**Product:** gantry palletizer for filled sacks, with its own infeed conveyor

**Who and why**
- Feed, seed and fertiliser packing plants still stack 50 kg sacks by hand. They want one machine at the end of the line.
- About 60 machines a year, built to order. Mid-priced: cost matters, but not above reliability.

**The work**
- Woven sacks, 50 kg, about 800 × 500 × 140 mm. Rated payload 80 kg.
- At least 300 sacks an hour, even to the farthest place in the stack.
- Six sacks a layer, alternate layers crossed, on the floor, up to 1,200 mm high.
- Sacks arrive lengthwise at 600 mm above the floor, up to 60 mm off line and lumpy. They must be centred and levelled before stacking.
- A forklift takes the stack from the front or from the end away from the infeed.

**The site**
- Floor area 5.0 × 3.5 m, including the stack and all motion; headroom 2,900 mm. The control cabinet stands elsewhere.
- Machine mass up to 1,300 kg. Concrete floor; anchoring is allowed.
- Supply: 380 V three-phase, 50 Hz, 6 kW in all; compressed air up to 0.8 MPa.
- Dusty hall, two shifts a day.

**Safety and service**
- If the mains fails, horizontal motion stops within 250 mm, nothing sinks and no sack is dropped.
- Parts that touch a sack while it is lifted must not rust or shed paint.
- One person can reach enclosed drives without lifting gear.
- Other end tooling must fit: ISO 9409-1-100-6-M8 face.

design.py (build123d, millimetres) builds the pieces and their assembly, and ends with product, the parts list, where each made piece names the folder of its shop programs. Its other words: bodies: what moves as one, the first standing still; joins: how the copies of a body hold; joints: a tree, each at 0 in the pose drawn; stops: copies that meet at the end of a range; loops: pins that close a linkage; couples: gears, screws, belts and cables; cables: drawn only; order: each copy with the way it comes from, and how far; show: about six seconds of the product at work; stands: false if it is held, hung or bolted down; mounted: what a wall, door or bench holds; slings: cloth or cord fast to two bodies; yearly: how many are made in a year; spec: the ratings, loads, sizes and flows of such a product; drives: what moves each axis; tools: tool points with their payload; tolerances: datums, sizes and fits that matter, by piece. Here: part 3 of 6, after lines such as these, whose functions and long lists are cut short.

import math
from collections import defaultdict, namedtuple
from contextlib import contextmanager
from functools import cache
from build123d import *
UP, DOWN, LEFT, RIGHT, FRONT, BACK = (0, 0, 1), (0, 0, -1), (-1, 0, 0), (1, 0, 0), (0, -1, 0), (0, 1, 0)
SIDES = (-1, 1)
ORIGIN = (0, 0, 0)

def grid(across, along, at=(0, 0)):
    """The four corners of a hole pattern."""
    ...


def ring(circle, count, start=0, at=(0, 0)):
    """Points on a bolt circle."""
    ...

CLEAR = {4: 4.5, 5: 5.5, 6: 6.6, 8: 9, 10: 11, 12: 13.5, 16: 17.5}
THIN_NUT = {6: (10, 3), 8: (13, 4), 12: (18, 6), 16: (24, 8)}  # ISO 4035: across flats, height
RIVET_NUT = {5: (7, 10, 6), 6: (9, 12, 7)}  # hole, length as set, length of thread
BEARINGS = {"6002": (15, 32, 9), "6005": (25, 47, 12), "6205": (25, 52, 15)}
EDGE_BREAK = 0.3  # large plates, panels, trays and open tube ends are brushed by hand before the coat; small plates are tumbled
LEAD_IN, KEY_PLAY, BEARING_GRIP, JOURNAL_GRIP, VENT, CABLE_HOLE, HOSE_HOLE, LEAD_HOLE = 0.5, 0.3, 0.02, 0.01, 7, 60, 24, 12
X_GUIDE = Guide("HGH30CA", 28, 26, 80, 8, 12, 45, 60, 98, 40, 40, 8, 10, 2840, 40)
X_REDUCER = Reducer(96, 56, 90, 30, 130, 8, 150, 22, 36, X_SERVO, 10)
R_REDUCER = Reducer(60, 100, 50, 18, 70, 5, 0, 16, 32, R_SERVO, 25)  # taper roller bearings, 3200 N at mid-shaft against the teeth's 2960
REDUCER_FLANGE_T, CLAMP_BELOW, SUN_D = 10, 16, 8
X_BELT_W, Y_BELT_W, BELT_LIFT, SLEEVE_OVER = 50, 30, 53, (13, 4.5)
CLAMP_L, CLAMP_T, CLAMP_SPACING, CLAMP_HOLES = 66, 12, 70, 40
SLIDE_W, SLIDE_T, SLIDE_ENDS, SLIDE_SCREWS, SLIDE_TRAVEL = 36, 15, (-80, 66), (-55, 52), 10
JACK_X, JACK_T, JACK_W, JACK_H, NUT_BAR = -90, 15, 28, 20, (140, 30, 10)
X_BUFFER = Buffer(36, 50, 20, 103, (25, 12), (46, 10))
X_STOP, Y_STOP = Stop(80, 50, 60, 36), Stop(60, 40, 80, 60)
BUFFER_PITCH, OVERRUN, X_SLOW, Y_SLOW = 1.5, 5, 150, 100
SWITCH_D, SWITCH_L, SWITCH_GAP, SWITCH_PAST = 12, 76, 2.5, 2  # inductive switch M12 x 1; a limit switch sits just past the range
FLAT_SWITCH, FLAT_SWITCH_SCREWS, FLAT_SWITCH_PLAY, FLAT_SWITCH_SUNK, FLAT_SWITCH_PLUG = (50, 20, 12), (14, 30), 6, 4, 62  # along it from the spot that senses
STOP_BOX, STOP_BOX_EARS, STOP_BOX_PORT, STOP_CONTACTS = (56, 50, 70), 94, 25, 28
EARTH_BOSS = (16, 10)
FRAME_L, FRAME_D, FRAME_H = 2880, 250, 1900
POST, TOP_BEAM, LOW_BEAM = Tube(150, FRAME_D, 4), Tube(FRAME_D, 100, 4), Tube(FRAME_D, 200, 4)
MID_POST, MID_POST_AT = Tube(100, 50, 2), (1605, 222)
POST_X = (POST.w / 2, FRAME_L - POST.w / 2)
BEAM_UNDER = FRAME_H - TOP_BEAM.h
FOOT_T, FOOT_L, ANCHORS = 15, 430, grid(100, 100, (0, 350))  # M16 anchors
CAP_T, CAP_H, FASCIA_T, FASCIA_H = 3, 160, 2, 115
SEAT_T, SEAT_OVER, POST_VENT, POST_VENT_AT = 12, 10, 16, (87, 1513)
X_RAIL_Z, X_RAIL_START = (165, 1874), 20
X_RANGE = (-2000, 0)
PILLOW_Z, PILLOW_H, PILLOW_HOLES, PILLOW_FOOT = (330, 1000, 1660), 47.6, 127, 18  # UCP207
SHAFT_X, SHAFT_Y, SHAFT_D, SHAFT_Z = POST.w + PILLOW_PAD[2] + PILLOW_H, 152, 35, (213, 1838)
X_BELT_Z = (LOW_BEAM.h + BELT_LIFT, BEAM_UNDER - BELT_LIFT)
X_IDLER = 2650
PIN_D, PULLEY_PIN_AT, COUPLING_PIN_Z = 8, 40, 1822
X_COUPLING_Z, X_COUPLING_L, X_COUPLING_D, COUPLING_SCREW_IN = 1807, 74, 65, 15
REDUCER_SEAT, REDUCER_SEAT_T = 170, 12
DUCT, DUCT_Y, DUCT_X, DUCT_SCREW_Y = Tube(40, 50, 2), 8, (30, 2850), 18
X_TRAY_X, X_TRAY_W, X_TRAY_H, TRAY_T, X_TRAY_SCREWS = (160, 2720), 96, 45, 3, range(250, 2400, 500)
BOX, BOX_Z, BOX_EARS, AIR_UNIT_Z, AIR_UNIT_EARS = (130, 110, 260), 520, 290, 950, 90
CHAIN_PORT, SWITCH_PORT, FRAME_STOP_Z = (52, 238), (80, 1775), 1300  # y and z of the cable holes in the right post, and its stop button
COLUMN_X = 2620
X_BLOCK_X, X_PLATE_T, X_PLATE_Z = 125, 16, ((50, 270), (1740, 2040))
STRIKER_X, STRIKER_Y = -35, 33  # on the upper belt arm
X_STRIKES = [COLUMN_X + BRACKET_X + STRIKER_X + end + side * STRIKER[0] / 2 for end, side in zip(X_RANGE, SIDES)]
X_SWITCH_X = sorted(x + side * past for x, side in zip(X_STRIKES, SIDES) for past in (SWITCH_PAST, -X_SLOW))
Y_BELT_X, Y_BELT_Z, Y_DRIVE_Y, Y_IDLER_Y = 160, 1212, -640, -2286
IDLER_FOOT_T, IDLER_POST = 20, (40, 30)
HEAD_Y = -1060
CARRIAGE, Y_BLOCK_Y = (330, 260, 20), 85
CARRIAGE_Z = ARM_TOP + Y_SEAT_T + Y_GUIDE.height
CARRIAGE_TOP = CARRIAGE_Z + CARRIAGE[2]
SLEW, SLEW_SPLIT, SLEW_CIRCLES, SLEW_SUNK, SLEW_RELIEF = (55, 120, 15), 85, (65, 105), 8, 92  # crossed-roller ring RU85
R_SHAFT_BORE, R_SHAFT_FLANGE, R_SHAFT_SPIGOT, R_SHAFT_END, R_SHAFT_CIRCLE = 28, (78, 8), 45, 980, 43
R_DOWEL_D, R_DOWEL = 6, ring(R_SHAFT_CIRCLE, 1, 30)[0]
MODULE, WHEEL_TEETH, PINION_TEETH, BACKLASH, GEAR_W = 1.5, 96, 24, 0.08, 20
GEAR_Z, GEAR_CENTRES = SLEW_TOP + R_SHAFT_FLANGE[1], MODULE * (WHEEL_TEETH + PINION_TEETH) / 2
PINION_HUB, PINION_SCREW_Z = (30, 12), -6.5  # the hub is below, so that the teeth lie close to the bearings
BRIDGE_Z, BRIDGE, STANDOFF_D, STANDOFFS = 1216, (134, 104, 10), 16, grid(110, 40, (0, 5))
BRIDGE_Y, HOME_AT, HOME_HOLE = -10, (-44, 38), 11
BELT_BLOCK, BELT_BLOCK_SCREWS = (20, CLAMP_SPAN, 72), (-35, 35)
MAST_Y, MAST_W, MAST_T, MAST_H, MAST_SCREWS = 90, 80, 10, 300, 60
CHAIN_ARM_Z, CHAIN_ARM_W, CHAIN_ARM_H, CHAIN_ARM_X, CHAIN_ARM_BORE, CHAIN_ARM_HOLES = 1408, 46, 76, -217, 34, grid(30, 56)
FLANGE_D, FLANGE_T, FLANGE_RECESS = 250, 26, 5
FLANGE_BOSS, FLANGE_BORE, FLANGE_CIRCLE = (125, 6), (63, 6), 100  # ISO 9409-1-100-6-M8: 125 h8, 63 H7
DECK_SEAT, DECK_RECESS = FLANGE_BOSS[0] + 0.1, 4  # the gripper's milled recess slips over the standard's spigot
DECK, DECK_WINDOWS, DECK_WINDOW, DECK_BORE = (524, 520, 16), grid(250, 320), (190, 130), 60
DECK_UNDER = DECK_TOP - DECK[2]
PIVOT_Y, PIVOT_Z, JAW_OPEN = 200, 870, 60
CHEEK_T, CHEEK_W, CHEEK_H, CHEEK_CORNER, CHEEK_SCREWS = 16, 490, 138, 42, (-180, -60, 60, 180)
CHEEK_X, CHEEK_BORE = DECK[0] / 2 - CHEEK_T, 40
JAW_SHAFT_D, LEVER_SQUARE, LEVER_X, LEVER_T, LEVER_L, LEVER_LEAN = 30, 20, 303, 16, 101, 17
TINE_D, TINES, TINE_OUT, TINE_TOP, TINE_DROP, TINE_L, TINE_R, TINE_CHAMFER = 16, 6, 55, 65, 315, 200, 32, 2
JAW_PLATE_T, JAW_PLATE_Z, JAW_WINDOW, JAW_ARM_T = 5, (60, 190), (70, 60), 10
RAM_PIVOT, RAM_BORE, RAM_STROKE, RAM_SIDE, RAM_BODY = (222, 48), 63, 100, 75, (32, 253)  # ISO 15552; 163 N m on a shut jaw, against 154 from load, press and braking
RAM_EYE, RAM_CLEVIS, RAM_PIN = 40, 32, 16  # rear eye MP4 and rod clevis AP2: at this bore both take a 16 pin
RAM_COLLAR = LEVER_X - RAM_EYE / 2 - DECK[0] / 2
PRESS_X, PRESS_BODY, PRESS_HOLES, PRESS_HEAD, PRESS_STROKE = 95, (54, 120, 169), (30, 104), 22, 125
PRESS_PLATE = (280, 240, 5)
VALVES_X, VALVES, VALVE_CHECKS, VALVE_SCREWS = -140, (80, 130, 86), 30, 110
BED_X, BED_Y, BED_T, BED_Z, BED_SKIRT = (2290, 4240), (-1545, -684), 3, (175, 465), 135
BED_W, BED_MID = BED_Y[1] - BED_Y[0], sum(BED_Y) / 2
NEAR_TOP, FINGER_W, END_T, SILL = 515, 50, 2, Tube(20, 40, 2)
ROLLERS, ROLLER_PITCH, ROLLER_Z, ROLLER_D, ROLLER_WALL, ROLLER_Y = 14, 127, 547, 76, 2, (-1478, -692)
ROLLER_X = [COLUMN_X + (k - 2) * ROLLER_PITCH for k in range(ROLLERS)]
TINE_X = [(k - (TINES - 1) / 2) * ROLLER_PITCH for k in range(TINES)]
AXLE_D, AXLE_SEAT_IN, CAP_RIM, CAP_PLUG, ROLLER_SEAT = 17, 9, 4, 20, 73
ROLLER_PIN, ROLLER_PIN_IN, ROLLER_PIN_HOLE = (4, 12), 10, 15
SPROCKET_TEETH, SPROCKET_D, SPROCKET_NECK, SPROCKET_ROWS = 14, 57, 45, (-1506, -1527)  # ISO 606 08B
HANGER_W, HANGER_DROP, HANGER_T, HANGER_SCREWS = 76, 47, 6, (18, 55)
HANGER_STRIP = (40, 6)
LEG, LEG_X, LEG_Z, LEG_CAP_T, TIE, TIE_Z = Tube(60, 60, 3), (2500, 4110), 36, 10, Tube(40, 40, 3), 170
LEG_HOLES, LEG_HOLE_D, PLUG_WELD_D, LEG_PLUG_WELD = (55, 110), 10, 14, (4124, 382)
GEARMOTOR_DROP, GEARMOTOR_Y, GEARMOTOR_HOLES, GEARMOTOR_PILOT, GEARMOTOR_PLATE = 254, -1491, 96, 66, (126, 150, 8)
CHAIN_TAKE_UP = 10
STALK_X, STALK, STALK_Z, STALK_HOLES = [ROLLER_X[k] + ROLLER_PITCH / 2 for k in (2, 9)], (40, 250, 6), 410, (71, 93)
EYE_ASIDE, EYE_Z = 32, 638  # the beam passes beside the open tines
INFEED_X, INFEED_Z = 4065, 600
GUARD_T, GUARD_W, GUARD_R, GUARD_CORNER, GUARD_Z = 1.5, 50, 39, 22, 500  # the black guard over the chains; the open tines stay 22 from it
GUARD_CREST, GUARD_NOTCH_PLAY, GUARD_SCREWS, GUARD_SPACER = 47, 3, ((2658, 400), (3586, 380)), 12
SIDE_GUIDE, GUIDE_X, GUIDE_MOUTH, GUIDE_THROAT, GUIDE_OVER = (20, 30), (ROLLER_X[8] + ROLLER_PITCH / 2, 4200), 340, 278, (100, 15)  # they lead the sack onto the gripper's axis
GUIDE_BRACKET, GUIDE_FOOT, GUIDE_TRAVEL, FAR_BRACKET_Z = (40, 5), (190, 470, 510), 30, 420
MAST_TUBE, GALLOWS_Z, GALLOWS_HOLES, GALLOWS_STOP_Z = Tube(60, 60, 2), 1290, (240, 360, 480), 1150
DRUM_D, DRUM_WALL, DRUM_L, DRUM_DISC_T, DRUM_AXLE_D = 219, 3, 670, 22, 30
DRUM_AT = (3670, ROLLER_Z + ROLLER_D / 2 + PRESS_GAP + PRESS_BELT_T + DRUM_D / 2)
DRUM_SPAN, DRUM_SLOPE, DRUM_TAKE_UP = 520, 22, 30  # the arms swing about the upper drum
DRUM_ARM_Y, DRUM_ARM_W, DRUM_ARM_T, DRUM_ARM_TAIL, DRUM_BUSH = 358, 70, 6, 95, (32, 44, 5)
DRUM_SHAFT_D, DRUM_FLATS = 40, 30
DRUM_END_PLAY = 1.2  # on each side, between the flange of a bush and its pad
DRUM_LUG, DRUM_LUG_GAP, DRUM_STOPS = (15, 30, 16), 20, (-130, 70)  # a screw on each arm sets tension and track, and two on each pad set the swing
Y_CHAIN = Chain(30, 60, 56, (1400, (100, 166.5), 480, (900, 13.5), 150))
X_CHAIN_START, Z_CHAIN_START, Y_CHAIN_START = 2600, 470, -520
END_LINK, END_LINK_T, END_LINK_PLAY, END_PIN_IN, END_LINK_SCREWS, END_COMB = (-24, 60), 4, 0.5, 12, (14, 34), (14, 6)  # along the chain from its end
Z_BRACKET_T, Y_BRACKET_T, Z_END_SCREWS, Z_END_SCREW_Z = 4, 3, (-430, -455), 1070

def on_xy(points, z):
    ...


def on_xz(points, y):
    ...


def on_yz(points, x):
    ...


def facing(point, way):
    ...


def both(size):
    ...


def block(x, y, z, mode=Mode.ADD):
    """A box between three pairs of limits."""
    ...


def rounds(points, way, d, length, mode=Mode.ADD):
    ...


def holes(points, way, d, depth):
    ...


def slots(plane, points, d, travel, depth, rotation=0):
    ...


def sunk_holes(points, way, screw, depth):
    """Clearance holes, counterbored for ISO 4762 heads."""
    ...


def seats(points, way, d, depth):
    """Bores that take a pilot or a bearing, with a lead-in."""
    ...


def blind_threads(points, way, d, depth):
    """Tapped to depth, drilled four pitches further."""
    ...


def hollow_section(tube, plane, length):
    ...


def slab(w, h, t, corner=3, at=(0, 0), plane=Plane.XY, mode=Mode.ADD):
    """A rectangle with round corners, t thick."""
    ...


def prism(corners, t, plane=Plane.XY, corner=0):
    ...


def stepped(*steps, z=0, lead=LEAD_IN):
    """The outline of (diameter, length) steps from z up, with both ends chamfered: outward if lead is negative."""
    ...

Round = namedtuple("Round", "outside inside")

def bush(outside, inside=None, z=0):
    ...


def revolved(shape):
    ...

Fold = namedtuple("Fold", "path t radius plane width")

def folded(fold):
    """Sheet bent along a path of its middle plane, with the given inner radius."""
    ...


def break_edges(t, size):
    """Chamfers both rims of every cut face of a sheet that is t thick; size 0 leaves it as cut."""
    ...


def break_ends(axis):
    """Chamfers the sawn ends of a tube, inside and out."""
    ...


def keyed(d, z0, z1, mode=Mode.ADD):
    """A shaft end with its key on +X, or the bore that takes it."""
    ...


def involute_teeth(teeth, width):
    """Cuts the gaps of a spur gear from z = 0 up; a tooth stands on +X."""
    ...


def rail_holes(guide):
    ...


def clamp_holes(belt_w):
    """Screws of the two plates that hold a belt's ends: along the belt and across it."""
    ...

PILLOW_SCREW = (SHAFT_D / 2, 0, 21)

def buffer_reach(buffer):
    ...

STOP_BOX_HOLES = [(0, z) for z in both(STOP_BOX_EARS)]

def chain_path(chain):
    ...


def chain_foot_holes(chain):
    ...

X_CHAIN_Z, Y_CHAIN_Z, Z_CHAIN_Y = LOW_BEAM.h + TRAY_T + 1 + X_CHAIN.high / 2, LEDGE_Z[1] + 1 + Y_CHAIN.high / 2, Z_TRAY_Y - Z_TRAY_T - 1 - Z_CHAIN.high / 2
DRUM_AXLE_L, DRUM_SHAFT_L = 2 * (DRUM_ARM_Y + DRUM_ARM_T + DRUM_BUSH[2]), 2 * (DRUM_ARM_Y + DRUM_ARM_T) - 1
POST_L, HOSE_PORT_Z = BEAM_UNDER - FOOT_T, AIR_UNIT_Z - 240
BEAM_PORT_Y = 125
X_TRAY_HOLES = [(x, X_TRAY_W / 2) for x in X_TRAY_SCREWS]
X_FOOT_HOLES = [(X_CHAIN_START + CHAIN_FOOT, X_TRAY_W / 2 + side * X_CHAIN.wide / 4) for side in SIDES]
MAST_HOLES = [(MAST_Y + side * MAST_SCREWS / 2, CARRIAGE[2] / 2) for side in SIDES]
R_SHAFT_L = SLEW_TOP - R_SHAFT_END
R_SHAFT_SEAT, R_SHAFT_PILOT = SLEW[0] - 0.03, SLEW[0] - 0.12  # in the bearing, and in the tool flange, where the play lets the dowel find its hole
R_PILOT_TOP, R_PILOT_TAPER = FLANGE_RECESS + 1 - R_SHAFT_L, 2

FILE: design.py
R_SHAFT = Round([(R_SHAFT_PILOT - 2 * LEAD_IN, -R_SHAFT_L), (R_SHAFT_PILOT, LEAD_IN - R_SHAFT_L), (R_SHAFT_PILOT, R_PILOT_TOP), (R_SHAFT_SEAT, R_PILOT_TOP + R_PILOT_TAPER),
                 *stepped((R_SHAFT_SEAT, R_SHAFT_L), R_SHAFT_FLANGE, (R_SHAFT_SPIGOT - 0.03, GEAR_W), z=-R_SHAFT_L)[2:]],
                stepped((R_SHAFT_BORE, R_SHAFT_L + R_SHAFT_FLANGE[1] + GEAR_W), z=-R_SHAFT_L, lead=-LEAD_IN))


@cache
def make_turning_shaft():
    with BuildPart() as shaft:
        revolved(R_SHAFT)
        holes(on_xy(ring(SLEW_CIRCLES[0], 8), 0), UP, CLEAR[5], R_SHAFT_FLANGE[1])
        blind_threads(on_xy(ring(R_SHAFT_CIRCLE, 6), -R_SHAFT_L), UP, 6, 15)
        holes([(*R_DOWEL, -R_SHAFT_L)], UP, R_DOWEL_D, 14)
    return shaft.part


WHEEL = Round([(MODULE * (WHEEL_TEETH + 2), z) for z in (0, GEAR_W)], stepped((R_SHAFT_SPIGOT, GEAR_W), lead=-LEAD_IN))
PINION_L, PINION_D = GEAR_W + PINION_HUB[1], MODULE * (PINION_TEETH + 2)
PINION = Round([*stepped(PINION_HUB, z=-PINION_HUB[1])[:2], (PINION_HUB[0], 0), (PINION_D, 0), (PINION_D, GEAR_W)], stepped((R_REDUCER.shaft, PINION_L), z=-PINION_HUB[1], lead=-LEAD_IN))


@cache
def make_gear_wheel():
    with BuildPart() as wheel:
        revolved(WHEEL)
        holes(on_xy(ring(SLEW_CIRCLES[0], 8), 0), UP, CLEAR[5], GEAR_W)
        holes([(*HOME_AT, 0)], UP, HOME_HOLE, GEAR_W)  # the home switch sees this hole
        involute_teeth(WHEEL_TEETH, GEAR_W)
    return wheel.part


@cache
def make_pinion():
    with BuildPart() as pinion:
        revolved(PINION)
        keyed(R_REDUCER.shaft, -PINION_HUB[1], GEAR_W, Mode.SUBTRACT)
        holes([(0, 0, PINION_SCREW_Z)], LEFT, 5, PINION_HUB[0])
        involute_teeth(PINION_TEETH, GEAR_W)
    return pinion.part


STANDOFF = bush([(STANDOFF_D, BRIDGE_Z - CARRIAGE_TOP)], [(CLEAR[6], BRIDGE_Z - CARRIAGE_TOP)])


@cache
def make_standoff():
    with BuildPart() as spacer:
        revolved(STANDOFF)
    return spacer.part


@cache
def make_bridge():
    with BuildPart() as plate:
        slab(*BRIDGE, 8, (0, BRIDGE_Y))
        seats([(0, 0, BRIDGE[2])], DOWN, R_REDUCER.pilot, BRIDGE[2])
        holes(on_xy(ring(R_REDUCER.circle, 4, 45), 0), UP, CLEAR[R_REDUCER.screw], BRIDGE[2])
        holes(on_xy(STANDOFFS, 0), UP, CLEAR[6], BRIDGE[2])
        holes([(HOME_AT[0], HOME_AT[1] - GEAR_CENTRES, 0)], UP, SWITCH_D, BRIDGE[2])
    return plate.part


@cache
def make_belt_block():
    with BuildPart() as bar:
        slab(*BELT_BLOCK, 0)
        holes([(0, y, 0) for y in BELT_BLOCK_SCREWS], UP, CLEAR[8], BELT_BLOCK[2])
        holes([(BELT_BLOCK[0] / 2, y, Y_BELT_Z - CARRIAGE_TOP + z) for y, z in clamp_holes(Y_BELT_W)], LEFT, 6, BELT_BLOCK[0])
    return bar.part


@cache
def make_chain_mast():
    arm = CHAIN_ARM_Z - CARRIAGE_Z
    with BuildPart() as bar:
        block((-MAST_T, 0), both(MAST_W), (0, MAST_H))
        holes([(0, y - MAST_Y, z) for y, z in MAST_HOLES], LEFT, CLEAR[8], MAST_T)
        holes([(0, y, arm + z) for y, z in CHAIN_ARM_HOLES], LEFT, 6, MAST_T)
        holes([(0, 0, arm)], LEFT, CHAIN_ARM_BORE, MAST_T)
    return bar.part


CHAIN_ARM_L = -CHAIN_ARM_X - CARRIAGE[0] / 2 - MAST_T


@cache
def make_chain_arm():
    with BuildPart() as arm:  # it runs in the slot of the cover
        block((0, CHAIN_ARM_L), both(CHAIN_ARM_W), both(CHAIN_ARM_H))
        holes(on_yz(CHAIN_ARM_HOLES, 0), RIGHT, CLEAR[6], CHAIN_ARM_L)
        holes([ORIGIN], RIGHT, CHAIN_ARM_BORE, CHAIN_ARM_L)
    return arm.part


Y_CHAIN_END = chain_path(Y_CHAIN) @ 1
Y_END_HOLES = [(Y_CHAIN_START - Y_CHAIN_END.X + x - HEAD_Y - MAST_Y, Y_CHAIN_Z + Y_CHAIN_END.Y - CHAIN_ARM_Z) for x in END_LINK_SCREWS]


@cache
def make_y_chain_bracket():
    (front, rear), (low, _), top, tip = both(CHAIN_ARM_W), both(CHAIN_ARM_H), Y_END_HOLES[0][1] + 12, Y_END_HOLES[0][0] - 26
    with BuildPart() as plate:  # from the middle of the chain arm's end
        prism([(rear, low), (rear, top), (tip, top), (tip, -4), (front, -4), (front, low)], Y_BRACKET_T, Plane.YZ.offset(-Y_BRACKET_T), 4)
        holes(on_yz(CHAIN_ARM_HOLES, 0), LEFT, CLEAR[6], Y_BRACKET_T)
        holes(on_yz(Y_END_HOLES, 0), LEFT, CLEAR[5], Y_BRACKET_T)
        holes([ORIGIN], LEFT, CHAIN_ARM_BORE, Y_BRACKET_T)
    return plate.part


FLANGE_H = FLANGE_BOSS[1] + FLANGE_T
FLANGE = bush([(FLANGE_BOSS[0] - 0.04, FLANGE_BOSS[1]), (FLANGE_D, FLANGE_T)], [FLANGE_BORE, (R_SHAFT_BORE, FLANGE_H - FLANGE_BORE[1] - FLANGE_RECESS), (SLEW[0], FLANGE_RECESS)])
FLANGE_HOLES, FLANGE_DOWEL = ring(FLANGE_CIRCLE, 6), (0, FLANGE_CIRCLE / 2)


@cache
def make_tool_flange():
    with BuildPart() as flange:  # from its mounting face
        revolved(FLANGE)
        sunk_holes(on_xy(ring(R_SHAFT_CIRCLE, 6), FLANGE_BORE[1]), UP, 6, FLANGE_H)
        holes(on_xy(FLANGE_HOLES, 0), UP, 8, FLANGE_H)
        holes([(*FLANGE_DOWEL, 0)], UP, PIN_D, FLANGE_H)
        holes([(*R_DOWEL, 0)], UP, R_DOWEL_D, FLANGE_H)
    return flange.part


# ================================================================ gripper
CHEEK_HOLES = [(side * (CHEEK_X + CHEEK_T / 2), y) for side in SIDES for y in CHEEK_SCREWS]
CHEEK_SEAT = BEARINGS["6005"][1] - BEARING_GRIP
VALVE_HOLES = [(VALVES_X, side * VALVE_SCREWS / 2) for side in SIDES]


@cache
def make_gripper_deck(edge_break=EDGE_BREAK):
    with BuildPart() as plate:
        slab(*DECK, 10)
        for at in DECK_WINDOWS:
            slab(*DECK_WINDOW, DECK[2], 25, at, mode=Mode.SUBTRACT)
        break_edges(DECK[2], edge_break)
        seats([(0, 0, DECK[2])], DOWN, DECK_SEAT, DECK_RECESS)
        holes([ORIGIN], UP, DECK_BORE, DECK[2])
        holes(on_xy(FLANGE_HOLES + CHEEK_HOLES, 0), UP, CLEAR[8], DECK[2])
        holes([(*FLANGE_DOWEL, 0)], UP, PIN_D, DECK[2])
        sunk_holes(on_xy(grid(*PRESS_HOLES, (PRESS_X, 0)), DECK[2]), DOWN, 8, DECK[2])
        holes(on_xy(VALVE_HOLES, 0), UP, 6, DECK[2])
    return plate.part


@cache
def make_cheek(edge_break=EDGE_BREAK):
    top, bottom, half = DECK_UNDER - PIVOT_Z, DECK_UNDER - PIVOT_Z - CHEEK_H, CHEEK_W / 2
    outline = [(half, top), (half, bottom + CHEEK_CORNER), (half - CHEEK_CORNER, bottom)]
    pivots = [(0, side * PIVOT_Y, 0) for side in SIDES]
    with BuildPart() as plate:  # from its inner face, at the height of the pivots
        prism(outline + [(-y, z) for y, z in outline[::-1]], CHEEK_T, Plane.YZ.offset(-CHEEK_T))
        break_edges(CHEEK_T, edge_break)
        seats(pivots, LEFT, CHEEK_SEAT, BEARINGS["6005"][2])
        holes(pivots, LEFT, CHEEK_BORE, CHEEK_T)
        holes([(0, *RAM_PIVOT)], LEFT, 10, CHEEK_T)
        blind_threads([(-CHEEK_T / 2, y, top) for y in CHEEK_SCREWS], DOWN, 8, 16)
    return plate.part


JAW_JOURNAL, LEVER_FROM, SHAFT_SQUARE = BEARINGS["6005"][0] + JOURNAL_GRIP, LEVER_X - LEVER_T / 2, LEVER_SQUARE - 0.05
JAW_SHAFT = bush([(JAW_JOURNAL, BEARINGS["6005"][2]), (JAW_SHAFT_D, 2 * CHEEK_X), (JAW_JOURNAL, LEVER_FROM + LEVER_T - 0.5 - CHEEK_X)], z=-CHEEK_X - BEARINGS["6005"][2])


@cache
def make_jaw_shaft():
    with BuildPart() as shaft:
        revolved(JAW_SHAFT)
        with BuildSketch(Plane.XY.offset(LEVER_FROM)):  # square for the lever
            Circle(JAW_SHAFT_D)
            Rectangle(SHAFT_SQUARE, SHAFT_SQUARE, mode=Mode.SUBTRACT)
        extrude(amount=LEVER_T, mode=Mode.SUBTRACT)
        blind_threads([(0, 0, JAW_SHAFT.outside[-1][1])], DOWN, 8, 20)
    return shaft.part


@cache
def make_lever():
    with BuildPart() as lever:
        with BuildSketch():
            with BuildLine():
                CenterArc((0, 0), 24, 0, 360)
                CenterArc((LEVER_L, 0), 16, 0, 360)
            make_hull()
        extrude(amount=LEVER_T)
        slab(LEVER_SQUARE, LEVER_SQUARE, LEVER_T, 0, mode=Mode.SUBTRACT)
        holes([(LEVER_L, 0, 0)], UP, RAM_PIN, LEVER_T)
    return lever.part


JAW_FACE = TINE_OUT + TINE_D / 2


@cache
def make_jaw_arm():
    with BuildPart() as arm:  # shown shut: -Y is outward
        with BuildSketch(Plane.YZ.offset(-JAW_ARM_T / 2)):
            Circle(28)
            Polygon((-28, 0), (-JAW_FACE, -JAW_PLATE_Z[0] - 4), (-JAW_FACE, 4 - JAW_PLATE_Z[1]), (14 - JAW_FACE, 4 - JAW_PLATE_Z[1]), (26, -10), align=None)
            Circle(JAW_SHAFT_D / 2 + 0.15, mode=Mode.SUBTRACT)
        extrude(amount=JAW_ARM_T)
    return arm.part


JAW_ARM_X = [side * (TINE_X[-1] - ROLLER_PITCH - TINE_D - JAW_ARM_T / 2) for side in SIDES]


@cache
def make_jaw_plate(edge_break=EDGE_BREAK):
    with BuildPart() as plate:
        slab(2 * TINE_X[-1] + 30, JAW_PLATE_Z[1] - JAW_PLATE_Z[0], JAW_PLATE_T, 8, plane=Plane.XZ)
        for x in TINE_X[:-1]:
            slab(*JAW_WINDOW, JAW_PLATE_T, 10, (x + ROLLER_PITCH / 2, 0), Plane.XZ, Mode.SUBTRACT)
        break_edges(JAW_PLATE_T, edge_break)
    return plate.part


@cache
def make_tine():
    with BuildPart() as tine:  # from its upper end
        with BuildLine(Plane.YZ):
            FilletPolyline((0, 0), (0, TINE_TOP - TINE_DROP), (TINE_L, TINE_TOP - TINE_DROP), radius=TINE_R)
        with BuildSketch():
            Circle(TINE_D / 2)
        sweep()
        chamfer([face.edges()[0] for face in tine.faces().filter_by(GeomType.PLANE)], TINE_CHAMFER)
    return tine.part


RAM_SLEEVE = bush([(RAM_EYE, RAM_COLLAR), (RAM_PIN - 0.06, RAM_EYE + 0.4)], [(10.2, RAM_COLLAR + RAM_EYE + 0.4)])


@cache
def make_pivot_sleeve():
    with BuildPart() as sleeve:
        revolved(RAM_SLEEVE)
    return sleeve.part


@cache
def make_press_plate():
    with BuildPart() as plate:
        slab(*PRESS_PLATE, 40)
        holes(on_xy(grid(*PRESS_HOLES), 0), UP, CLEAR[8], PRESS_PLATE[2])
    return plate.part


# ================================================================ conveyor
BED_L = BED_X[1] - BED_X[0]
HANGER_HOLES = [(side * HANGER_SCREWS[0], -HANGER_SCREWS[1]) for side in SIDES]
STRIP_X, STRIP_Z = (ROLLER_X[0] - 30, ROLLER_X[-1] + 30), ROLLER_Z - HANGER_SCREWS[1]

NEAR_HOLES = [(x + dx, ROLLER_Z + dz) for x in ROLLER_X for dx, dz in HANGER_HOLES] + [(x, STALK_Z + z) for x in STALK_X for z in STALK_HOLES]


@cache
def make_near_side(edge_break=EDGE_BREAK):
    with BuildPart() as plate:  # x from the near end of the bed, z from the floor
        prism([(0, BED_SKIRT), (BED_L, BED_SKIRT), (BED_L, NEAR_TOP), (30, NEAR_TOP), (30, BED_Z[1]), (0, BED_Z[1])], BED_T, Plane.XZ, 3)
        break_edges(BED_T, edge_break)
        holes([(x - BED_X[0], 0, z) for x, z in (*NEAR_HOLES, *GUARD_SCREWS)], FRONT, CLEAR[6], BED_T)
        holes([(LEG_PLUG_WELD[0] - BED_X[0], 0, LEG_PLUG_WELD[1])], FRONT, PLUG_WELD_D, BED_T)  # plug weld to the leg that carries the gearmotor
    return plate.part


@cache
def make_hanger_strip():
    high, t = HANGER_STRIP
    with BuildPart() as bar:  # inside the near side
        block((0, STRIP_X[1] - STRIP_X[0]), (0, t), both(high))
        holes([(x - STRIP_X[0], 0, z - STRIP_Z) for x, z in NEAR_HOLES], BACK, 6, t)
    return bar.part


@cache
def make_notched_side(edge_break=EDGE_BREAK):
    axles = [(x - BED_X[0], ROLLER_Z) for x in ROLLER_X]
    with BuildPart() as plate:  # the tines swing through its notches
        with BuildSketch(Plane.XZ):
            Polygon((0, BED_SKIRT), (BED_L, BED_SKIRT), (BED_L, NEAR_TOP), (INFEED_X - BED_X[0], NEAR_TOP), (INFEED_X - BED_X[0], BED_Z[1]), (0, BED_Z[1]), align=None)
            with Locations(*[(x, (z + BED_Z[0]) / 2 + FINGER_W / 2) for x, z in axles]):
                SlotCenterToCenter(ROLLER_Z - BED_Z[0] - FINGER_W, FINGER_W, rotation=90)
        extrude(amount=BED_T)
        break_edges(BED_T, edge_break)
        holes(on_xz(axles, 0), FRONT, CLEAR[8], BED_T)
    return plate.part


@cache
def make_end_plate(edge_break=EDGE_BREAK):
    with BuildPart() as plate:
        block((0, END_T), both(BED_W), (0, BED_Z[1] - BED_Z[0]))
        break_edges(END_T, edge_break)
    return plate.part


INFEED = Fold([(INFEED_X - BED_X[1], -END_T / 2), (-END_T / 2, -END_T / 2), (-END_T / 2, BED_Z[0] - INFEED_Z)], END_T, END_T + 1, Plane.XZ.offset(-BED_W / 2), BED_W)
GUIDE_PIVOTS = [(GUIDE_X[1], HEAD_Y + side * GUIDE_MOUTH) for side in SIDES]


@cache
def make_infeed_plate(edge_break=EDGE_BREAK):
    with BuildPart() as plate:
        folded(INFEED)
        break_edges(END_T, edge_break)
        holes([(x - BED_X[1], y - BED_MID, 0) for x, y in GUIDE_PIVOTS], DOWN, RIVET_NUT[6][0], END_T)
    return plate.part


@cache
def make_sill():
    with BuildPart() as tube:
        hollow_section(SILL, Plane.YZ, BED_L)
        break_ends(Axis.X)
    return tube.part


@cache
def make_leg():
    with BuildPart() as tube:
        hollow_section(LEG, Plane.XY, BED_Z[1] - LEG_Z)
        break_ends(Axis.Z)
        holes([(0, 0, z - LEG_Z) for z in LEG_HOLES], FRONT, LEG_HOLE_D, LEG.h)  # drains
    return tube.part


@cache
def make_leg_cap():
    with BuildPart() as cap:
        slab(LEG.w - 4, LEG.h - 4, LEG_CAP_T, 4)
        holes([ORIGIN], UP, 16, LEG_CAP_T)
    return cap.part


@cache
def make_tie():
    with BuildPart() as tube:
        hollow_section(TIE, Plane.XZ.offset(LEG.h - BED_W / 2), BED_W - 2 * LEG.h)
        holes([ORIGIN], DOWN, VENT, TIE.h)
    return tube.part


@cache
def make_gearmotor_plate():
    with BuildPart() as plate:
        slab(*GEARMOTOR_PLATE, 0, plane=Plane.XZ)
        holes([ORIGIN], FRONT, GEARMOTOR_PILOT + CHAIN_TAKE_UP, GEARMOTOR_PLATE[2])
        with BuildSketch(Plane.XZ):  # the motor slides down in them to tension its chain
            with Locations(*grid(GEARMOTOR_HOLES, GEARMOTOR_HOLES)):
                SlotCenterToCenter(CHAIN_TAKE_UP, CLEAR[8], rotation=90)
        extrude(amount=GEARMOTOR_PLATE[2], mode=Mode.SUBTRACT)
    return plate.part


def bored_tube(d, wall, length, seat, deep, z=0):
    """A tube with a seat bored in each end."""
    return Round([(d, z), (d, z + length)], stepped((seat, deep + 1), (d - 2 * wall, length - 2 * deep - 2), (seat, deep + 1), z=z, lead=-LEAD_IN))


ROLLER_L = ROLLER_Y[1] - ROLLER_Y[0]
ROLLER_TUBE = bored_tube(ROLLER_D, ROLLER_WALL, ROLLER_L, ROLLER_SEAT, CAP_PLUG)


@cache
def make_roller_tube():
    with BuildPart() as tube:
        revolved(ROLLER_TUBE)
        holes([(0, 0, z) for z in (ROLLER_PIN_IN, ROLLER_L - ROLLER_PIN_IN)], RIGHT, ROLLER_PIN[0], ROLLER_D)
    return tube.part


AXLE_JOURNAL = (BEARINGS["6002"][0] + JOURNAL_GRIP, AXLE_SEAT_IN + BEARINGS["6002"][2])
AXLE_L = BED_W + BED_T
ROLLER_AXLE = bush([AXLE_JOURNAL, (AXLE_D, AXLE_L - 2 * AXLE_JOURNAL[1] - BED_T), (AXLE_JOURNAL[0], AXLE_JOURNAL[1] + BED_T)])
CAP_LIP = AXLE_SEAT_IN - (BED_Y[1] - ROLLER_Y[1] - CAP_RIM)
ROLLER_CAP = bush([(ROLLER_SEAT + 0.1, CAP_PLUG), (ROLLER_D, CAP_RIM)], [(BEARINGS["6002"][1] - 3 * BEARING_GRIP, CAP_PLUG + CAP_RIM - CAP_LIP), (25, CAP_LIP)], -CAP_PLUG)


@cache
def make_roller_axle():
    with BuildPart() as axle:
        revolved(ROLLER_AXLE)
        blind_threads([ORIGIN], UP, 8, 18)
        blind_threads([(0, 0, AXLE_L)], DOWN, 8, 18)
    return axle.part


@cache
def make_roller_cap():
    with BuildPart() as cap:
        revolved(ROLLER_CAP)
        holes([(ROLLER_D / 2, 0, -ROLLER_PIN_IN)], LEFT, ROLLER_PIN[0], ROLLER_PIN_HOLE)
    return cap.part


@cache
def make_roller_hanger():
    with BuildPart() as plate:
        with BuildSketch(Plane.XZ):
            with Locations((0, -HANGER_DROP / 2)):
                SlotCenterToCenter(HANGER_DROP, HANGER_W, rotation=90)
        extrude(amount=HANGER_T)
        holes([ORIGIN], FRONT, CLEAR[8], HANGER_T)
        holes(on_xz(HANGER_HOLES, 0), FRONT, CLEAR[6], HANGER_T)
    return plate.part


@cache
def make_photocell_stalk():
    half, top = STALK[0] / 2, STALK[1]
    with BuildPart() as plate:
        prism([(-half, 0), (half, 0), (half, top - 72), (EYE_ASIDE + half, top - 40), (EYE_ASIDE + half, top), (EYE_ASIDE - half, top), (-half, top - EYE_ASIDE)], STALK[2], Plane.XZ, 12)
        holes([(0, 0, z) for z in STALK_HOLES], FRONT, CLEAR[6], STALK[2])
        holes([(EYE_ASIDE, 0, EYE_Z - STALK_Z)], FRONT, SWITCH_D, STALK[2])
    return plate.part


def guard_outline(r, low):
    """Up the left end of the row of sprockets, along its top and down its right end, r from their axes."""
    left, right, top = ROLLER_X[0] - r, ROLLER_X[-1] + r, ROLLER_Z + r
    corner = GUARD_CORNER + (r - GUARD_R) * (1 - math.tan(math.radians(22.5)))
    return [(left, low), (left, top - corner), (left + corner, top), (right - corner, top), (right, top - corner), (right, low)]


CHAIN_GUARD = Fold(guard_outline(GUARD_R + GUARD_T / 2, BED_Z[1]), GUARD_T, GUARD_T, Plane.XZ.offset(-GUARD_W), GUARD_W)


@cache
def make_chain_guard(edge_break=EDGE_BREAK):
    with BuildPart() as strip:  # y from the near side's inner face; it lies between the guard's front and its comb
        folded(CHAIN_GUARD)
        break_edges(GUARD_T, edge_break)
    return strip.part


def guard_notches(wide, plane):
    slots(plane, [(x, ROLLER_Z - ROLLER_PITCH) for x in ROLLER_X], wide + 2 * GUARD_NOTCH_PLAY, 2 * ROLLER_PITCH, GUARD_T, 90)


@cache
def make_guard_front(edge_break=EDGE_BREAK):
    with BuildPart() as plate:  # it stands on the near side's edge, behind the hangers
        prism(guard_outline(GUARD_R + GUARD_T, NEAR_TOP), GUARD_T, Plane.XZ)
        guard_notches(BEARINGS["6002"][0], Plane.XZ)
        break_edges(GUARD_T, edge_break)
    return plate.part


@cache
def make_guard_comb(edge_break=EDGE_BREAK):
    plane = Plane.XZ.offset(-GUARD_T)
    with BuildPart() as plate:  # it drops over the necks of the sprocket heads
        prism(guard_outline(GUARD_R + GUARD_T, GUARD_Z), GUARD_T, plane)
        rounds([(x, 0, ROLLER_Z) for x in ROLLER_X], BACK, 2 * GUARD_CREST, GUARD_T)
        for x, z in GUARD_SCREWS:  # two teeth reach down to its screws
            left = max(roller for roller in ROLLER_X if roller < x)
            block((left, left + ROLLER_PITCH), (0, GUARD_T), (z - 15, GUARD_Z))
        guard_notches(SPROCKET_NECK, plane)
        break_edges(GUARD_T, edge_break)
        holes(on_xz(GUARD_SCREWS, 0), BACK, RIVET_NUT[6][0], GUARD_T)
    return plate.part


GUIDE_SPAN = math.hypot(GUIDE_X[1] - GUIDE_X[0], GUIDE_MOUTH - GUIDE_THROAT)
GUIDE_TOP, HANGER_FACE = INFEED_Z + SIDE_GUIDE[1], BED_Y[0] - BED_T - HANGER_T
GUIDE_FOOT_HOLES = [(side * ROLLER_PITCH / 2 + dx, ROLLER_Z + dz) for side in SIDES for dx, dz in HANGER_HOLES]


@cache
def make_side_guide():
    with BuildPart() as bar:  # from its pivot on the infeed plate
        block((-GUIDE_OVER[1], GUIDE_SPAN + GUIDE_OVER[0]), both(SIDE_GUIDE[0]), (0, SIDE_GUIDE[1]))
        holes([ORIGIN], UP, CLEAR[6], SIDE_GUIDE[1])
        blind_threads([(GUIDE_SPAN, 0, SIDE_GUIDE[1])], DOWN, 6, 15)
    return bar.part


def guide_fold(low, reach):
    """A strip that rises from its face at y = 0 and leads in over a side guide, whose screw is at reach."""
    wide, t = GUIDE_BRACKET
    return Fold([(-t / 2, low), (-t / 2, GUIDE_TOP + t / 2), (reach + GUIDE_TRAVEL / 2 + 10, GUIDE_TOP + t / 2)], t, t, Plane.YZ.offset(-wide / 2), wide)


NEAR_REACH, FAR_REACH = HEAD_Y - GUIDE_THROAT - HANGER_FACE, BED_Y[1] + BED_T - HEAD_Y - GUIDE_THROAT
NEAR_BRACKET, FAR_BRACKET = guide_fold(GUIDE_FOOT[2], NEAR_REACH), guide_fold(FAR_BRACKET_Z, FAR_REACH)


def guide_bracket(fold, reach):
    folded(fold)
    slots(Plane.XY.offset(GUIDE_TOP), [(0, reach)], CLEAR[6], GUIDE_TRAVEL, fold.t, 90)


@cache
def make_near_guide_bracket():
    with BuildPart() as bracket:  # its foot shares the screws of two hangers
        guide_bracket(NEAR_BRACKET, NEAR_REACH)
        slab(GUIDE_FOOT[0], GUIDE_FOOT[2] - GUIDE_FOOT[1], GUIDE_BRACKET[1], 5, (0, sum(GUIDE_FOOT[1:]) / 2), Plane.XZ)
        holes(on_xz(GUIDE_FOOT_HOLES, 0), FRONT, CLEAR[6], GUIDE_BRACKET[1])
    return bracket.part


@cache
def make_far_guide_bracket():
    with BuildPart() as bracket:
        guide_bracket(FAR_BRACKET, FAR_REACH)
    return bracket.part


@cache
def make_gallows_post():
    with BuildPart() as tube:  # its outer wall lies toward -Y
        hollow_section(MAST_TUBE, Plane.XY, GALLOWS_Z - BED_Z[0])
        break_ends(Axis.Z)
        holes([(0, 0, z - BED_Z[0]) for z in GALLOWS_HOLES], FRONT, PLUG_WELD_D, MAST_TUBE.h)  # vents
        holes([(0, 0, GALLOWS_STOP_Z - BED_Z[0])], FRONT, LEAD_HOLE, MAST_TUBE.h)
        holes([(x, 0, GALLOWS_STOP_Z - BED_Z[0] + z) for x, z in STOP_BOX_HOLES], FRONT, RIVET_NUT[6][0], MAST_TUBE.h)
    return tube.part


@cache
def make_gallows_bar():
    length = BED_W + 2 * BED_T
    with BuildPart() as tube:
        hollow_section(TIE, Plane.XZ.offset(-length / 2), length)
        holes([ORIGIN], DOWN, VENT, TIE.h)
    return tube.part


GALLOWS_X, GALLOWS_BAR_Z = BED_X[1] - MAST_TUBE.w / 2, GALLOWS_Z - TIE.h
DRUM_PIVOT = ring(2 * DRUM_SPAN, 1, DRUM_SLOPE, DRUM_AT)[0]


@cache
def make_drum_pad(edge_break=EDGE_BREAK):
    x, z, half = GALLOWS_X - DRUM_PIVOT[0], GALLOWS_BAR_Z - DRUM_PIVOT[1], TIE.w / 2
    fork = [(x + half + 15, z + half), (x + half, z + half), (x + half, z - half), (x - half, z - half), (x - half, z + half), (x - half - 15, z + half)]
    with BuildPart() as pad:  # from the pivot; it hangs from the gallows bar
        prism([*fork, (x - half - 15, 60), (-128, -100), (-112, -132), (116, -42), (116, -10), (x + half + 15, 60)], DRUM_ARM_T, Plane.XZ.offset(-DRUM_ARM_T / 2))
        break_edges(DRUM_ARM_T, edge_break)
        holes([(0, DRUM_ARM_T / 2, 0)], FRONT, CLEAR[12], DRUM_ARM_T)
    return pad.part


@cache
def make_drum_lug():
    with BuildPart() as lug:
        block((-DRUM_LUG[0], 0), both(DRUM_LUG[1]), (0, DRUM_LUG[2]))
        holes([(0, 0, DRUM_LUG[2] / 2)], LEFT, 8, DRUM_LUG[0])
    return lug.part


@cache
def make_drum_arm(edge_break=EDGE_BREAK):
    ends = -DRUM_ARM_W / 2 - DRUM_TAKE_UP / 2, DRUM_SPAN + DRUM_ARM_TAIL
    with BuildPart() as arm:  # from the axis of the drum motor, whose flats slide in its window
        slab(ends[1] - ends[0], DRUM_ARM_W, DRUM_ARM_T, 15, (sum(ends) / 2, 0), Plane.XY.offset(-DRUM_ARM_T / 2))
        break_edges(DRUM_ARM_T, edge_break)
        slab(DRUM_SHAFT_D + DRUM_TAKE_UP, DRUM_FLATS + 0.4, DRUM_ARM_T, 3, plane=Plane.XY.offset(-DRUM_ARM_T / 2), mode=Mode.SUBTRACT)
        holes([(DRUM_SPAN, 0, -DRUM_ARM_T / 2)], UP, DRUM_BUSH[0], DRUM_ARM_T)
    return arm.part


BUSH_FLANGE_T = DRUM_BUSH[2] - DRUM_END_PLAY
PIVOT_BUSH = bush([(DRUM_BUSH[0] - 0.3, DRUM_ARM_T), (DRUM_BUSH[1], BUSH_FLANGE_T)], [(BEARINGS["6205"][0] + 0.2, DRUM_ARM_T + BUSH_FLANGE_T)], -DRUM_ARM_T)


@cache
def make_drum_bush():
    with BuildPart() as bearing:  # its flange lies between arm and pad
        revolved(PIVOT_BUSH)
    return bearing.part


DRUM_SEAT, DISC_LIP = 215, 5
DRUM_TUBE = bored_tube(DRUM_D, DRUM_WALL, DRUM_L - 2 * DISC_LIP, DRUM_SEAT, DRUM_DISC_T - DISC_LIP, DISC_LIP - DRUM_L / 2)


@cache
def make_drum_tube():
    with BuildPart() as tube:
        revolved(DRUM_TUBE)
    return tube.part


DRUM_DISC = bush([(DRUM_SEAT + 0.1, DRUM_DISC_T - DISC_LIP), (DRUM_D - 1, DISC_LIP)], [(BEARINGS["6205"][1] - BEARING_GRIP, DRUM_DISC_T - DISC_LIP), (42, DISC_LIP)], DISC_LIP - DRUM_DISC_T)
DRUM_SHOULDER = DRUM_L / 2 - DISC_LIP - BEARINGS["6205"][2]
DRUM_JOURNAL = (BEARINGS["6205"][0] + JOURNAL_GRIP, DRUM_AXLE_L / 2 - DRUM_SHOULDER)
DRUM_AXLE = bush([DRUM_JOURNAL, (DRUM_AXLE_D, 2 * DRUM_SHOULDER), DRUM_JOURNAL], z=-DRUM_AXLE_L / 2)


@cache
def make_drum_disc():
    with BuildPart() as end:
        revolved(DRUM_DISC)
    return end.part


@cache
def make_drum_axle():
    with BuildPart() as axle:
        revolved(DRUM_AXLE)
        for side in SIDES:
            blind_threads([(0, 0, side * DRUM_AXLE_L / 2)], (0, 0, -side), 12, 24)
    return axle.part


# ================================================================ where each copy goes, in the order of assembly
places, bodies = defaultdict(list), defaultdict(list, frame=[])
joins, joints, stops, couples, loops, drives, order = [], [], [], [], [], [], []
benches = [order]
WORLD, COLUMN, HEAD = Location(), Pos(COLUMN_X, 0, 0), Pos(COLUMN_X, HEAD_Y, 0)


def spot(base, point=ORIGIN):
    return [round(v, 3) for v in (base * Pos(point)).position]


def heading(base, way):
    return [round(v, 6) + 0.0 for v in (base * Pos(way)).position - base.position]


def lying(point, along, up):
    return Plane(point, x_dir=along, z_dir=up).location


def enter(piece, body, at):
    places[piece].append(at)
    bodies[body].append(f"{piece}-{len(places[piece])}")
    return bodies[body][-1]


def put(names, way=None, travel=60, **words):
    benches[-1].append({"put": names, **({"from": list(way), "travel": travel} if way else {}), **words})
    return names


def fit(piece, body, at, way=None, travel=60, **words):
    """One copy, and the step that brings it."""
    return put([enter(piece, body, at)], way, travel, **words)[0]


def fit_all(piece, body, spots, way=None, travel=60, **words):
    return put([enter(piece, body, at) for at in spots], way, travel, **words)


def fit_unit(parts, way=None, travel=60):
    """The fixed and moving parts of a bought unit, as (piece, body, place)."""
    return put([enter(*part) for part in parts], way, travel)


def join(how, one, *others):
    joins.extend([one, other, how] for other in others)
    return one


def weld(piece, body, at, way, *onto, travel=100):
    return join("weld", fit(piece, body, at, way, travel), *onto)  # MIG fillets; TIG on stainless


def bolt(body, d, length, base, points, way, kind="Screw", reach=0, aside=None):
    """Screws from way; reach and aside lead them out of a narrow place."""
    spots, out = [base * facing(p, way) for p in points], reach or length + 10
    if aside:
        return fit_all(f"{kind} M{d}x{length}", body, spots, None, path=[heading(base, Vector(way) * out), aside])
    return fit_all(f"{kind} M{d}x{length}", body, spots, heading(base, way), out)


def set_screw(body, d, length, base, tip, way):
    return bolt(body, d, length, base, [Vector(tip) + Vector(way) * length], way, "Set screw")


def rivet_nuts(body, d, wall, into, base, points, way):
    """Threads for a wall that is too thin to tap, set from way."""
    for nut in fit_all(f"Rivet nut M{d} grip {wall}", body, [base * facing(p, way) for p in points], heading(base, way), 25):
        join("stake", nut, into)


def earth_boss(body, at, onto):
    """The ring lug of a protective conductor lies under its screw."""
    weld("Earth boss" if body == "frame" else "Axis earth boss", body, at, heading(at, UP), onto, travel=30)
    bolt(body, 6, 8, at, [(0, 0, EARTH_BOSS[1])], UP, "Button screw")
    return at


def switch(body, base, point, way, nut_at, room=5):
    """An inductive switch that senses at point and is screwed in toward way, with its lock nut."""
    barrel = fit("Inductive switch", body, base * facing(point, way), heading(base, [-v for v in way]), SWITCH_L + room)
    fit("Switch nut", body, base * facing(point, way) * Pos(0, 0, nut_at - THIN_NUT[SWITCH_D][1]), heading(base, [-v for v in way]), nut_at + room)
    return barrel


def flat_switch(body, base):
    """It senses along Z of base, and its plug points along X; its slots set the trip point."""
    fit("Flat switch", body, base, heading(base, UP), 120)
    bolt(body, 4, 12, base, [(x, 0, FLAT_SWITCH[2] - FLAT_SWITCH_SUNK) for x in FLAT_SWITCH_SCREWS], UP, "Button screw", 120)
    return base


def fit_buffer(piece, body, base, stop, buffer):
    """Screwed into its stop from the front, and locked there."""
    fit(piece, body, base * facing((0, 0, stop.axis), RIGHT), path=[heading(base, (buffer.tail + 5, 0, 0)), heading(base, (0, 0, 200))])
    fit(f"{piece} nut", body, base * lying((0, 0, stop.axis), BACK, RIGHT), path=[heading(base, (buffer_reach(buffer) + 5, 0, 0)), heading(base, (0, 0, 200))])


def stop_button(base, wall, into):
    """On a wall whose outside faces +Y of base; gives the place of its terminals."""
    rivet_nuts("frame", 6, wall, into, base, on_xz(STOP_BOX_HOLES, 0), BACK)
    fit(f"Lead grommet grip {wall}", "frame", base * facing(ORIGIN, BACK), heading(base, BACK))
    fit_unit([("Stop box", "frame", base), ("Stop button", "frame", base * facing((0, STOP_BOX[1], 0), BACK))], heading(base, BACK))
    bolt("frame", 6, 16, base, on_xz(STOP_BOX_HOLES, 3), BACK, "Button screw")
    return spot(base, (0, STOP_BOX[1] - STOP_CONTACTS, 0))


@contextmanager
def bench(name, way=None, travel=100, **words):
    """What is built inside goes together aside, and is then brought as one."""
    benches.append([])
    yield
    order.append({"group": name, "steps": benches.pop()})
    put(["@" + name], way, travel, **words)


def hinge(name, on, base, point=ORIGIN, axis=UP, **words):
    joints.append({"name": name, "type": "hinge", "on": on, "moves": name, "at": spot(base, point), "axis": heading(base, axis), **words})
    return name


def slide(name, on, moves, at, axis, travel, **words):
    joints.append({"name": name, "type": "slide", "on": on, "moves": moves, "at": list(at), "axis": list(axis), "range": list(travel), **words})


def fit_rail(axis, guide, body, at, screw_l):
    fit(f"{axis} rail", body, at, heading(at, UP))
    bolt(body, guide.screw, screw_l, at, on_xy(rail_holes(guide), guide.rail_h - guide.sunk), UP)


def fit_reducer(axis, reducer, on, output, base, phase=0):
    parts = [(f"{axis} reducer", on, base), (f"{axis} reducer output", output, base * Rot(0, 0, phase)), (f"{axis} reducer input", f"{axis} rotor", base)]
    case, shaft, hub = fit_unit(parts, UP, 90)
    couples.append({"follows": hinge(f"{axis} rotor", on, base), "drive": output, "ratio": reducer.ratio, "between": [hub, shaft], "unit": True})
    return shaft


def fit_servo(axis, reducer, on, base, screw_l):
    servo, face = reducer.servo, base * Pos(0, 0, reducer.length)
    motor = fit_unit([(f"{axis} motor", on, face), (f"{axis} motor rotor", f"{axis} rotor", face)], UP, 70)
    bolt(on, servo.screw, screw_l, face, on_xy(ring(servo.circle, 4, 45), servo.flange), UP)
    set_screw(f"{axis} rotor", 5, 8, face, (-servo.shaft / 2, 0, -CLAMP_BELOW), LEFT)
    return motor


def jack_screw(nut, body, d, length, tip, back):
    """A set screw that pushes along X of tip, through a lug; its lock nut lies so far back from the tip."""
    with bench(f"{nut} {len(places[nut]) + 1}", heading(tip, LEFT), length + 5):
        screw, = set_screw(body, d, length, tip, ORIGIN, LEFT)
        fit(nut, body, tip * facing((-back, 0, 0), LEFT), heading(tip, LEFT), length - 10)
    return screw


def push_screw(body, lug):
    return jack_screw("Drum nut", body, 8, 50, lug * Pos(DRUM_LUG_GAP, 0, DRUM_LUG[2] / 2), DRUM_LUG_GAP + DRUM_LUG[0])


def fit_idler(name, axis, on, base, belt_w, lift, screw_l):
    """A slotted bar with its idler; the jack screw pushes it toward +X of base."""
    away, wheel, t = heading(base, UP), base * Pos(0, 0, lift), IDLER_FOOT_T if lift > BELT_LIFT else SLIDE_T
    if lift > BELT_LIFT:
        with bench("idler post", away):
            foot = fit("Idler foot", on, base)
            weld("Idler post", on, base * Pos(0, 0, t), away, foot)
    else:
        fit("Tension bar", on, base, away)
    bolt(on, 10, t + 15, base, [(x, 0, t) for x in SLIDE_SCREWS], UP, "Button screw")
    jack_screw("Jack nut", on, 6, 40, base * Pos(SLIDE_ENDS[0], 0, SLIDE_T * 2 / 3), SLIDE_ENDS[0] - JACK_X + JACK_T)
    names = fit_unit([(f"{axis} idler", name, wheel), (f"{axis} idler sleeve", on, wheel)], away, 80)
    bolt(on, 12, screw_l, wheel, [(0, 0, belt_w / 2 + SLEEVE_OVER[1])], UP)
    hinge(name, on, wheel, axis=heading(base.inverse(), UP))
    return names[0]


def clamp_belt(axis, body, base, belt_w, screw_l):
    """Two toothed plates on the belt's ends; Z of base points out of the belt's toothed side."""
    path = [heading(base, (0, 0, 5)), heading(base, (-200, 0, 0))]
    plates = [fit(f"{axis} clamp plate", body, base * Pos(-side * CLAMP_SPACING / 2, 0, 0), path=path) for side in SIDES]
    bolt(body, 6, screw_l, base, on_xy(clamp_holes(belt_w), CLAMP_T), UP)
    return plates[0]


def chain_end(chain, base):
    """Where the end link of a drag chain lies."""
    end = chain_path(chain) @ 1
    return base * lying((end.X, end.Y, chain.wide / 2), LEFT, DOWN)


def fit_chain(axis, chain, body, base):
    """Its last link takes the pins of the end link; its foot is screwed down."""
    links = fit(f"{axis} chain", body, base, in_place="threaded")
    bolt(body, 6, 16, base, chain_foot_holes(chain), BACK, "Button screw")
    return links


def fit_bearing(size, fixed, turning, at, way, travel=40):
    return fit_unit([(f"Bearing {size} inner ring", fixed, at), (f"Bearing {size} outer ring", turning, at)], way, travel)


# ---------------------------------------------------------------- frame, welded and then coated
x_idlers = [Pos(X_IDLER, SHAFT_Y, LOW_BEAM.h), Pos(X_IDLER, SHAFT_Y, BEAM_UNDER) * Rot(180, 0, 0)]
feet = [fit("Foot plate", "frame", Pos(POST_X[0], 0, 0))]
posts = [weld("Left post", "frame", Pos(POST_X[0], FRAME_D / 2, FOOT_T), UP, feet[0])]
low_beam = weld("Bottom beam", "frame", Pos(POST.w, FRAME_D / 2, LOW_BEAM.h / 2), RIGHT, posts[0])
weld("Nut bar", "frame", x_idlers[0] * Pos(0, 0, -LOW_BEAM.wall - NUT_BAR[2]), RIGHT, low_beam, travel=200)
feet.append(weld("Foot plate", "frame", Pos(POST_X[1], 0, 0), RIGHT, low_beam))
posts.append(weld("Right post", "frame", Pos(POST_X[1], FRAME_D / 2, FOOT_T), RIGHT, feet[1], low_beam))
mid_post = weld("Middle post", "frame", Pos(*MID_POST_AT, LOW_BEAM.h), UP, low_beam)
top_beam = weld("Top beam", "frame", Pos(0, FRAME_D / 2, BEAM_UNDER + TOP_BEAM.h / 2), UP, *posts, mid_post)
weld("Nut bar", "frame", x_idlers[1] * Pos(0, 0, -TOP_BEAM.wall - NUT_BAR[2]), RIGHT, top_beam, travel=350)
for x, way, post, foot, centre in zip((0, FRAME_L), (LEFT, RIGHT), posts, feet, POST_X):
    weld("Beam cap", "frame", lying((x, FRAME_D / 2, FRAME_H - CAP_H / 2), BACK, way), way, top_beam, post)
    weld("Foot gusset", "frame", Pos(centre, FRAME_D, FOOT_T) * Rot(0, 0, 180), BACK, post, foot, travel=200)
x_rails = [lying((X_RAIL_START, -SEAT_T, z), RIGHT, FRONT) for z in X_RAIL_Z]
for x, post in zip((0, FRAME_L / 2), posts):
    weld("X seat", "frame", x_rails[0] * Pos(x, 0, 0), FRONT, low_beam, post)
    weld("X seat", "frame", x_rails[1] * Pos(x, 0, 0), FRONT, top_beam)
weld("Fascia", "frame", Pos(0, 0, X_RAIL_Z[1] - X_GUIDE.seat_w / 2), FRONT, top_beam, *posts)
for z in PILLOW_Z:
    weld("Pillow pad", "frame", lying((POST.w, SHAFT_Y, z), BACK, RIGHT), RIGHT, posts[0])
weld("Reducer seat", "frame", Pos(SHAFT_X, SHAFT_Y, FRAME_H), UP, top_beam)
for base, beam in zip(x_idlers, (low_beam, top_beam)):
    weld("Jack lug", "frame", base * Pos(JACK_X, 0, 0), heading(base, UP), beam)
x_stops = [lying((x + side * (buffer_reach(X_BUFFER) + OVERRUN), STRIKER_Y, BEAM_UNDER), (-side, 0, 0), DOWN) for x, side in zip(X_STRIKES, SIDES)]
for base in x_stops:
    weld("X stop", "frame", base, DOWN, top_beam)
frame_earth = earth_boss("frame", facing((POST_X[1], FRAME_D, BOX_Z - 220), BACK), posts[1])

# ---------------------------------------------------------------- X axis
for point, way in (((FRAME_L - POST.w, *CHAIN_PORT), LEFT), ((POST_X[1], BEAM_PORT_Y, FRAME_H), UP)):
    fit("Grommet", "frame", facing(point, way), way, 120)
fit_all("Grommet", "frame", [facing((POST_X[1], FRAME_D, BOX_Z + side * 50), BACK) for side in SIDES], BACK)
fit("Hose grommet", "frame", facing((POST_X[1], FRAME_D, HOSE_PORT_Z), BACK), BACK)
fit("Hose grommet", "frame", facing((FRAME_L - POST.w, *SWITCH_PORT), LEFT), LEFT, 15)
x_switches = [flat_switch("frame", lying((x, STRIKER_Y, BEAM_UNDER), RIGHT, DOWN)) for x in X_SWITCH_X]
for base in x_stops:
    fit_buffer("Buffer", "frame", base, X_STOP, X_BUFFER)
frame_stop = stop_button(Pos(FRAME_L, FRAME_D / 2, FRAME_STOP_Z) * Rot(0, 0, -90), POST.wall, posts[1])
for at in x_rails:
    fit_rail("X", X_GUIDE, "frame", at, 25)
for side in SIDES:
    fit_all("X block", "column", [lying((COLUMN_X + side * X_BLOCK_X, -SEAT_T, z), RIGHT, FRONT) for z in X_RAIL_Z], RIGHT, 500)
slide("X", "frame", "column", (COLUMN_X, -SEAT_T, X_RAIL_Z[0]), RIGHT, X_RANGE, after={"Z": 150})
shaft = Pos(SHAFT_X, SHAFT_Y, 0)
hinge("X shaft", "frame", shaft, (0, 0, PILLOW_Z[1]))
for z in PILLOW_Z:
    fit_unit([("Pillow block", "frame", shaft * Pos(0, 0, z)), ("Pillow insert", "X shaft", shaft * Pos(0, 0, z))], RIGHT)
    washers = [shaft * facing((PILLOW_FOOT - PILLOW_H, side * PILLOW_HOLES / 2, z), RIGHT) for side in SIDES]
    fit_all("Pillow washer", "frame", washers, RIGHT, 120)
    for at in washers:
        bolt("frame", 12, 35, at, [(0, 0, 2.5)], UP, reach=120, aside=[0, -400, 0])
pulleys = [shaft * Pos(0, 0, X_BELT_Z[0]), shaft * Pos(0, 0, X_BELT_Z[1]) * Rot(180, 0, 0)]
x_pulleys = fit_all("X pulley", "X shaft", pulleys, RIGHT, 150)
with bench("X shaft", UP, 1750):
    x_shaft = fit("X shaft", "X shaft", shaft * Pos(0, 0, SHAFT_Z[0]))
    fit("X coupling", "X shaft", shaft * Pos(0, 0, X_COUPLING_Z), UP)
    join("press", fit("Cross pin", "X shaft", shaft * facing((-30, 0, COUPLING_PIN_Z), RIGHT), RIGHT, 70), x_shaft)
for base in pulleys:
    join("press", fit("Cross pin", "X shaft", base * facing((-29.5, 0, PULLEY_PIN_AT), RIGHT), RIGHT, 70), x_shaft)
for z in PILLOW_Z:
    set_screw("X shaft", 8, 6, shaft * Pos(0, 0, z), PILLOW_SCREW, RIGHT)
x_drive = shaft * Pos(0, 0, FRAME_H + REDUCER_SEAT_T)
fit_reducer("X", X_REDUCER, "frame", "X shaft", x_drive)
bolt("frame", 8, 20, x_drive, on_xy(ring(X_REDUCER.circle, 4), REDUCER_FLANGE_T), UP)
set_screw("X shaft", 8, 16, shaft, (0, X_REDUCER.shaft / 2, X_COUPLING_Z + X_COUPLING_L - COUPLING_SCREW_IN), BACK)
drives.append({"joint": "X", "by": fit_servo("X", X_REDUCER, "frame", x_drive, 25), "rated": 1180, "peak": 3500, "speed": 1200, "brake": True})  # the brake alone stops full speed and load in 190
x_belts = []
for name, base, pulley, z in zip(("lower idler", "upper idler"), x_idlers, x_pulleys, X_BELT_Z):
    idler = fit_idler(name, "X", "frame", base, X_BELT_W, BELT_LIFT, 80)
    x_belts.append(fit("X belt", "frame", shaft * Pos(0, 0, z), in_place="wound"))  # an open belt whose ends meet under the clamp plates, drawn closed
    couples.append({"follows": name, "drive": "X shaft", "between": [idler, pulley], "belt": x_belts[-1]})
rivet_nuts("frame", 6, LOW_BEAM.wall, low_beam, WORLD, on_xy(X_FOOT_HOLES, LOW_BEAM.h), UP)
fit("X tray", "frame", Pos(X_TRAY_X[0], 0, LOW_BEAM.h), FRONT, 150)
bolt("frame", 4, 8, WORLD, on_xy(X_TRAY_HOLES, LOW_BEAM.h + TRAY_T), UP, "Low screw", 100, [0, -300, 0])
duct = fit("Top duct", "frame", Pos(DUCT_X[0], DUCT_Y, FRAME_H + DUCT.h / 2), UP)
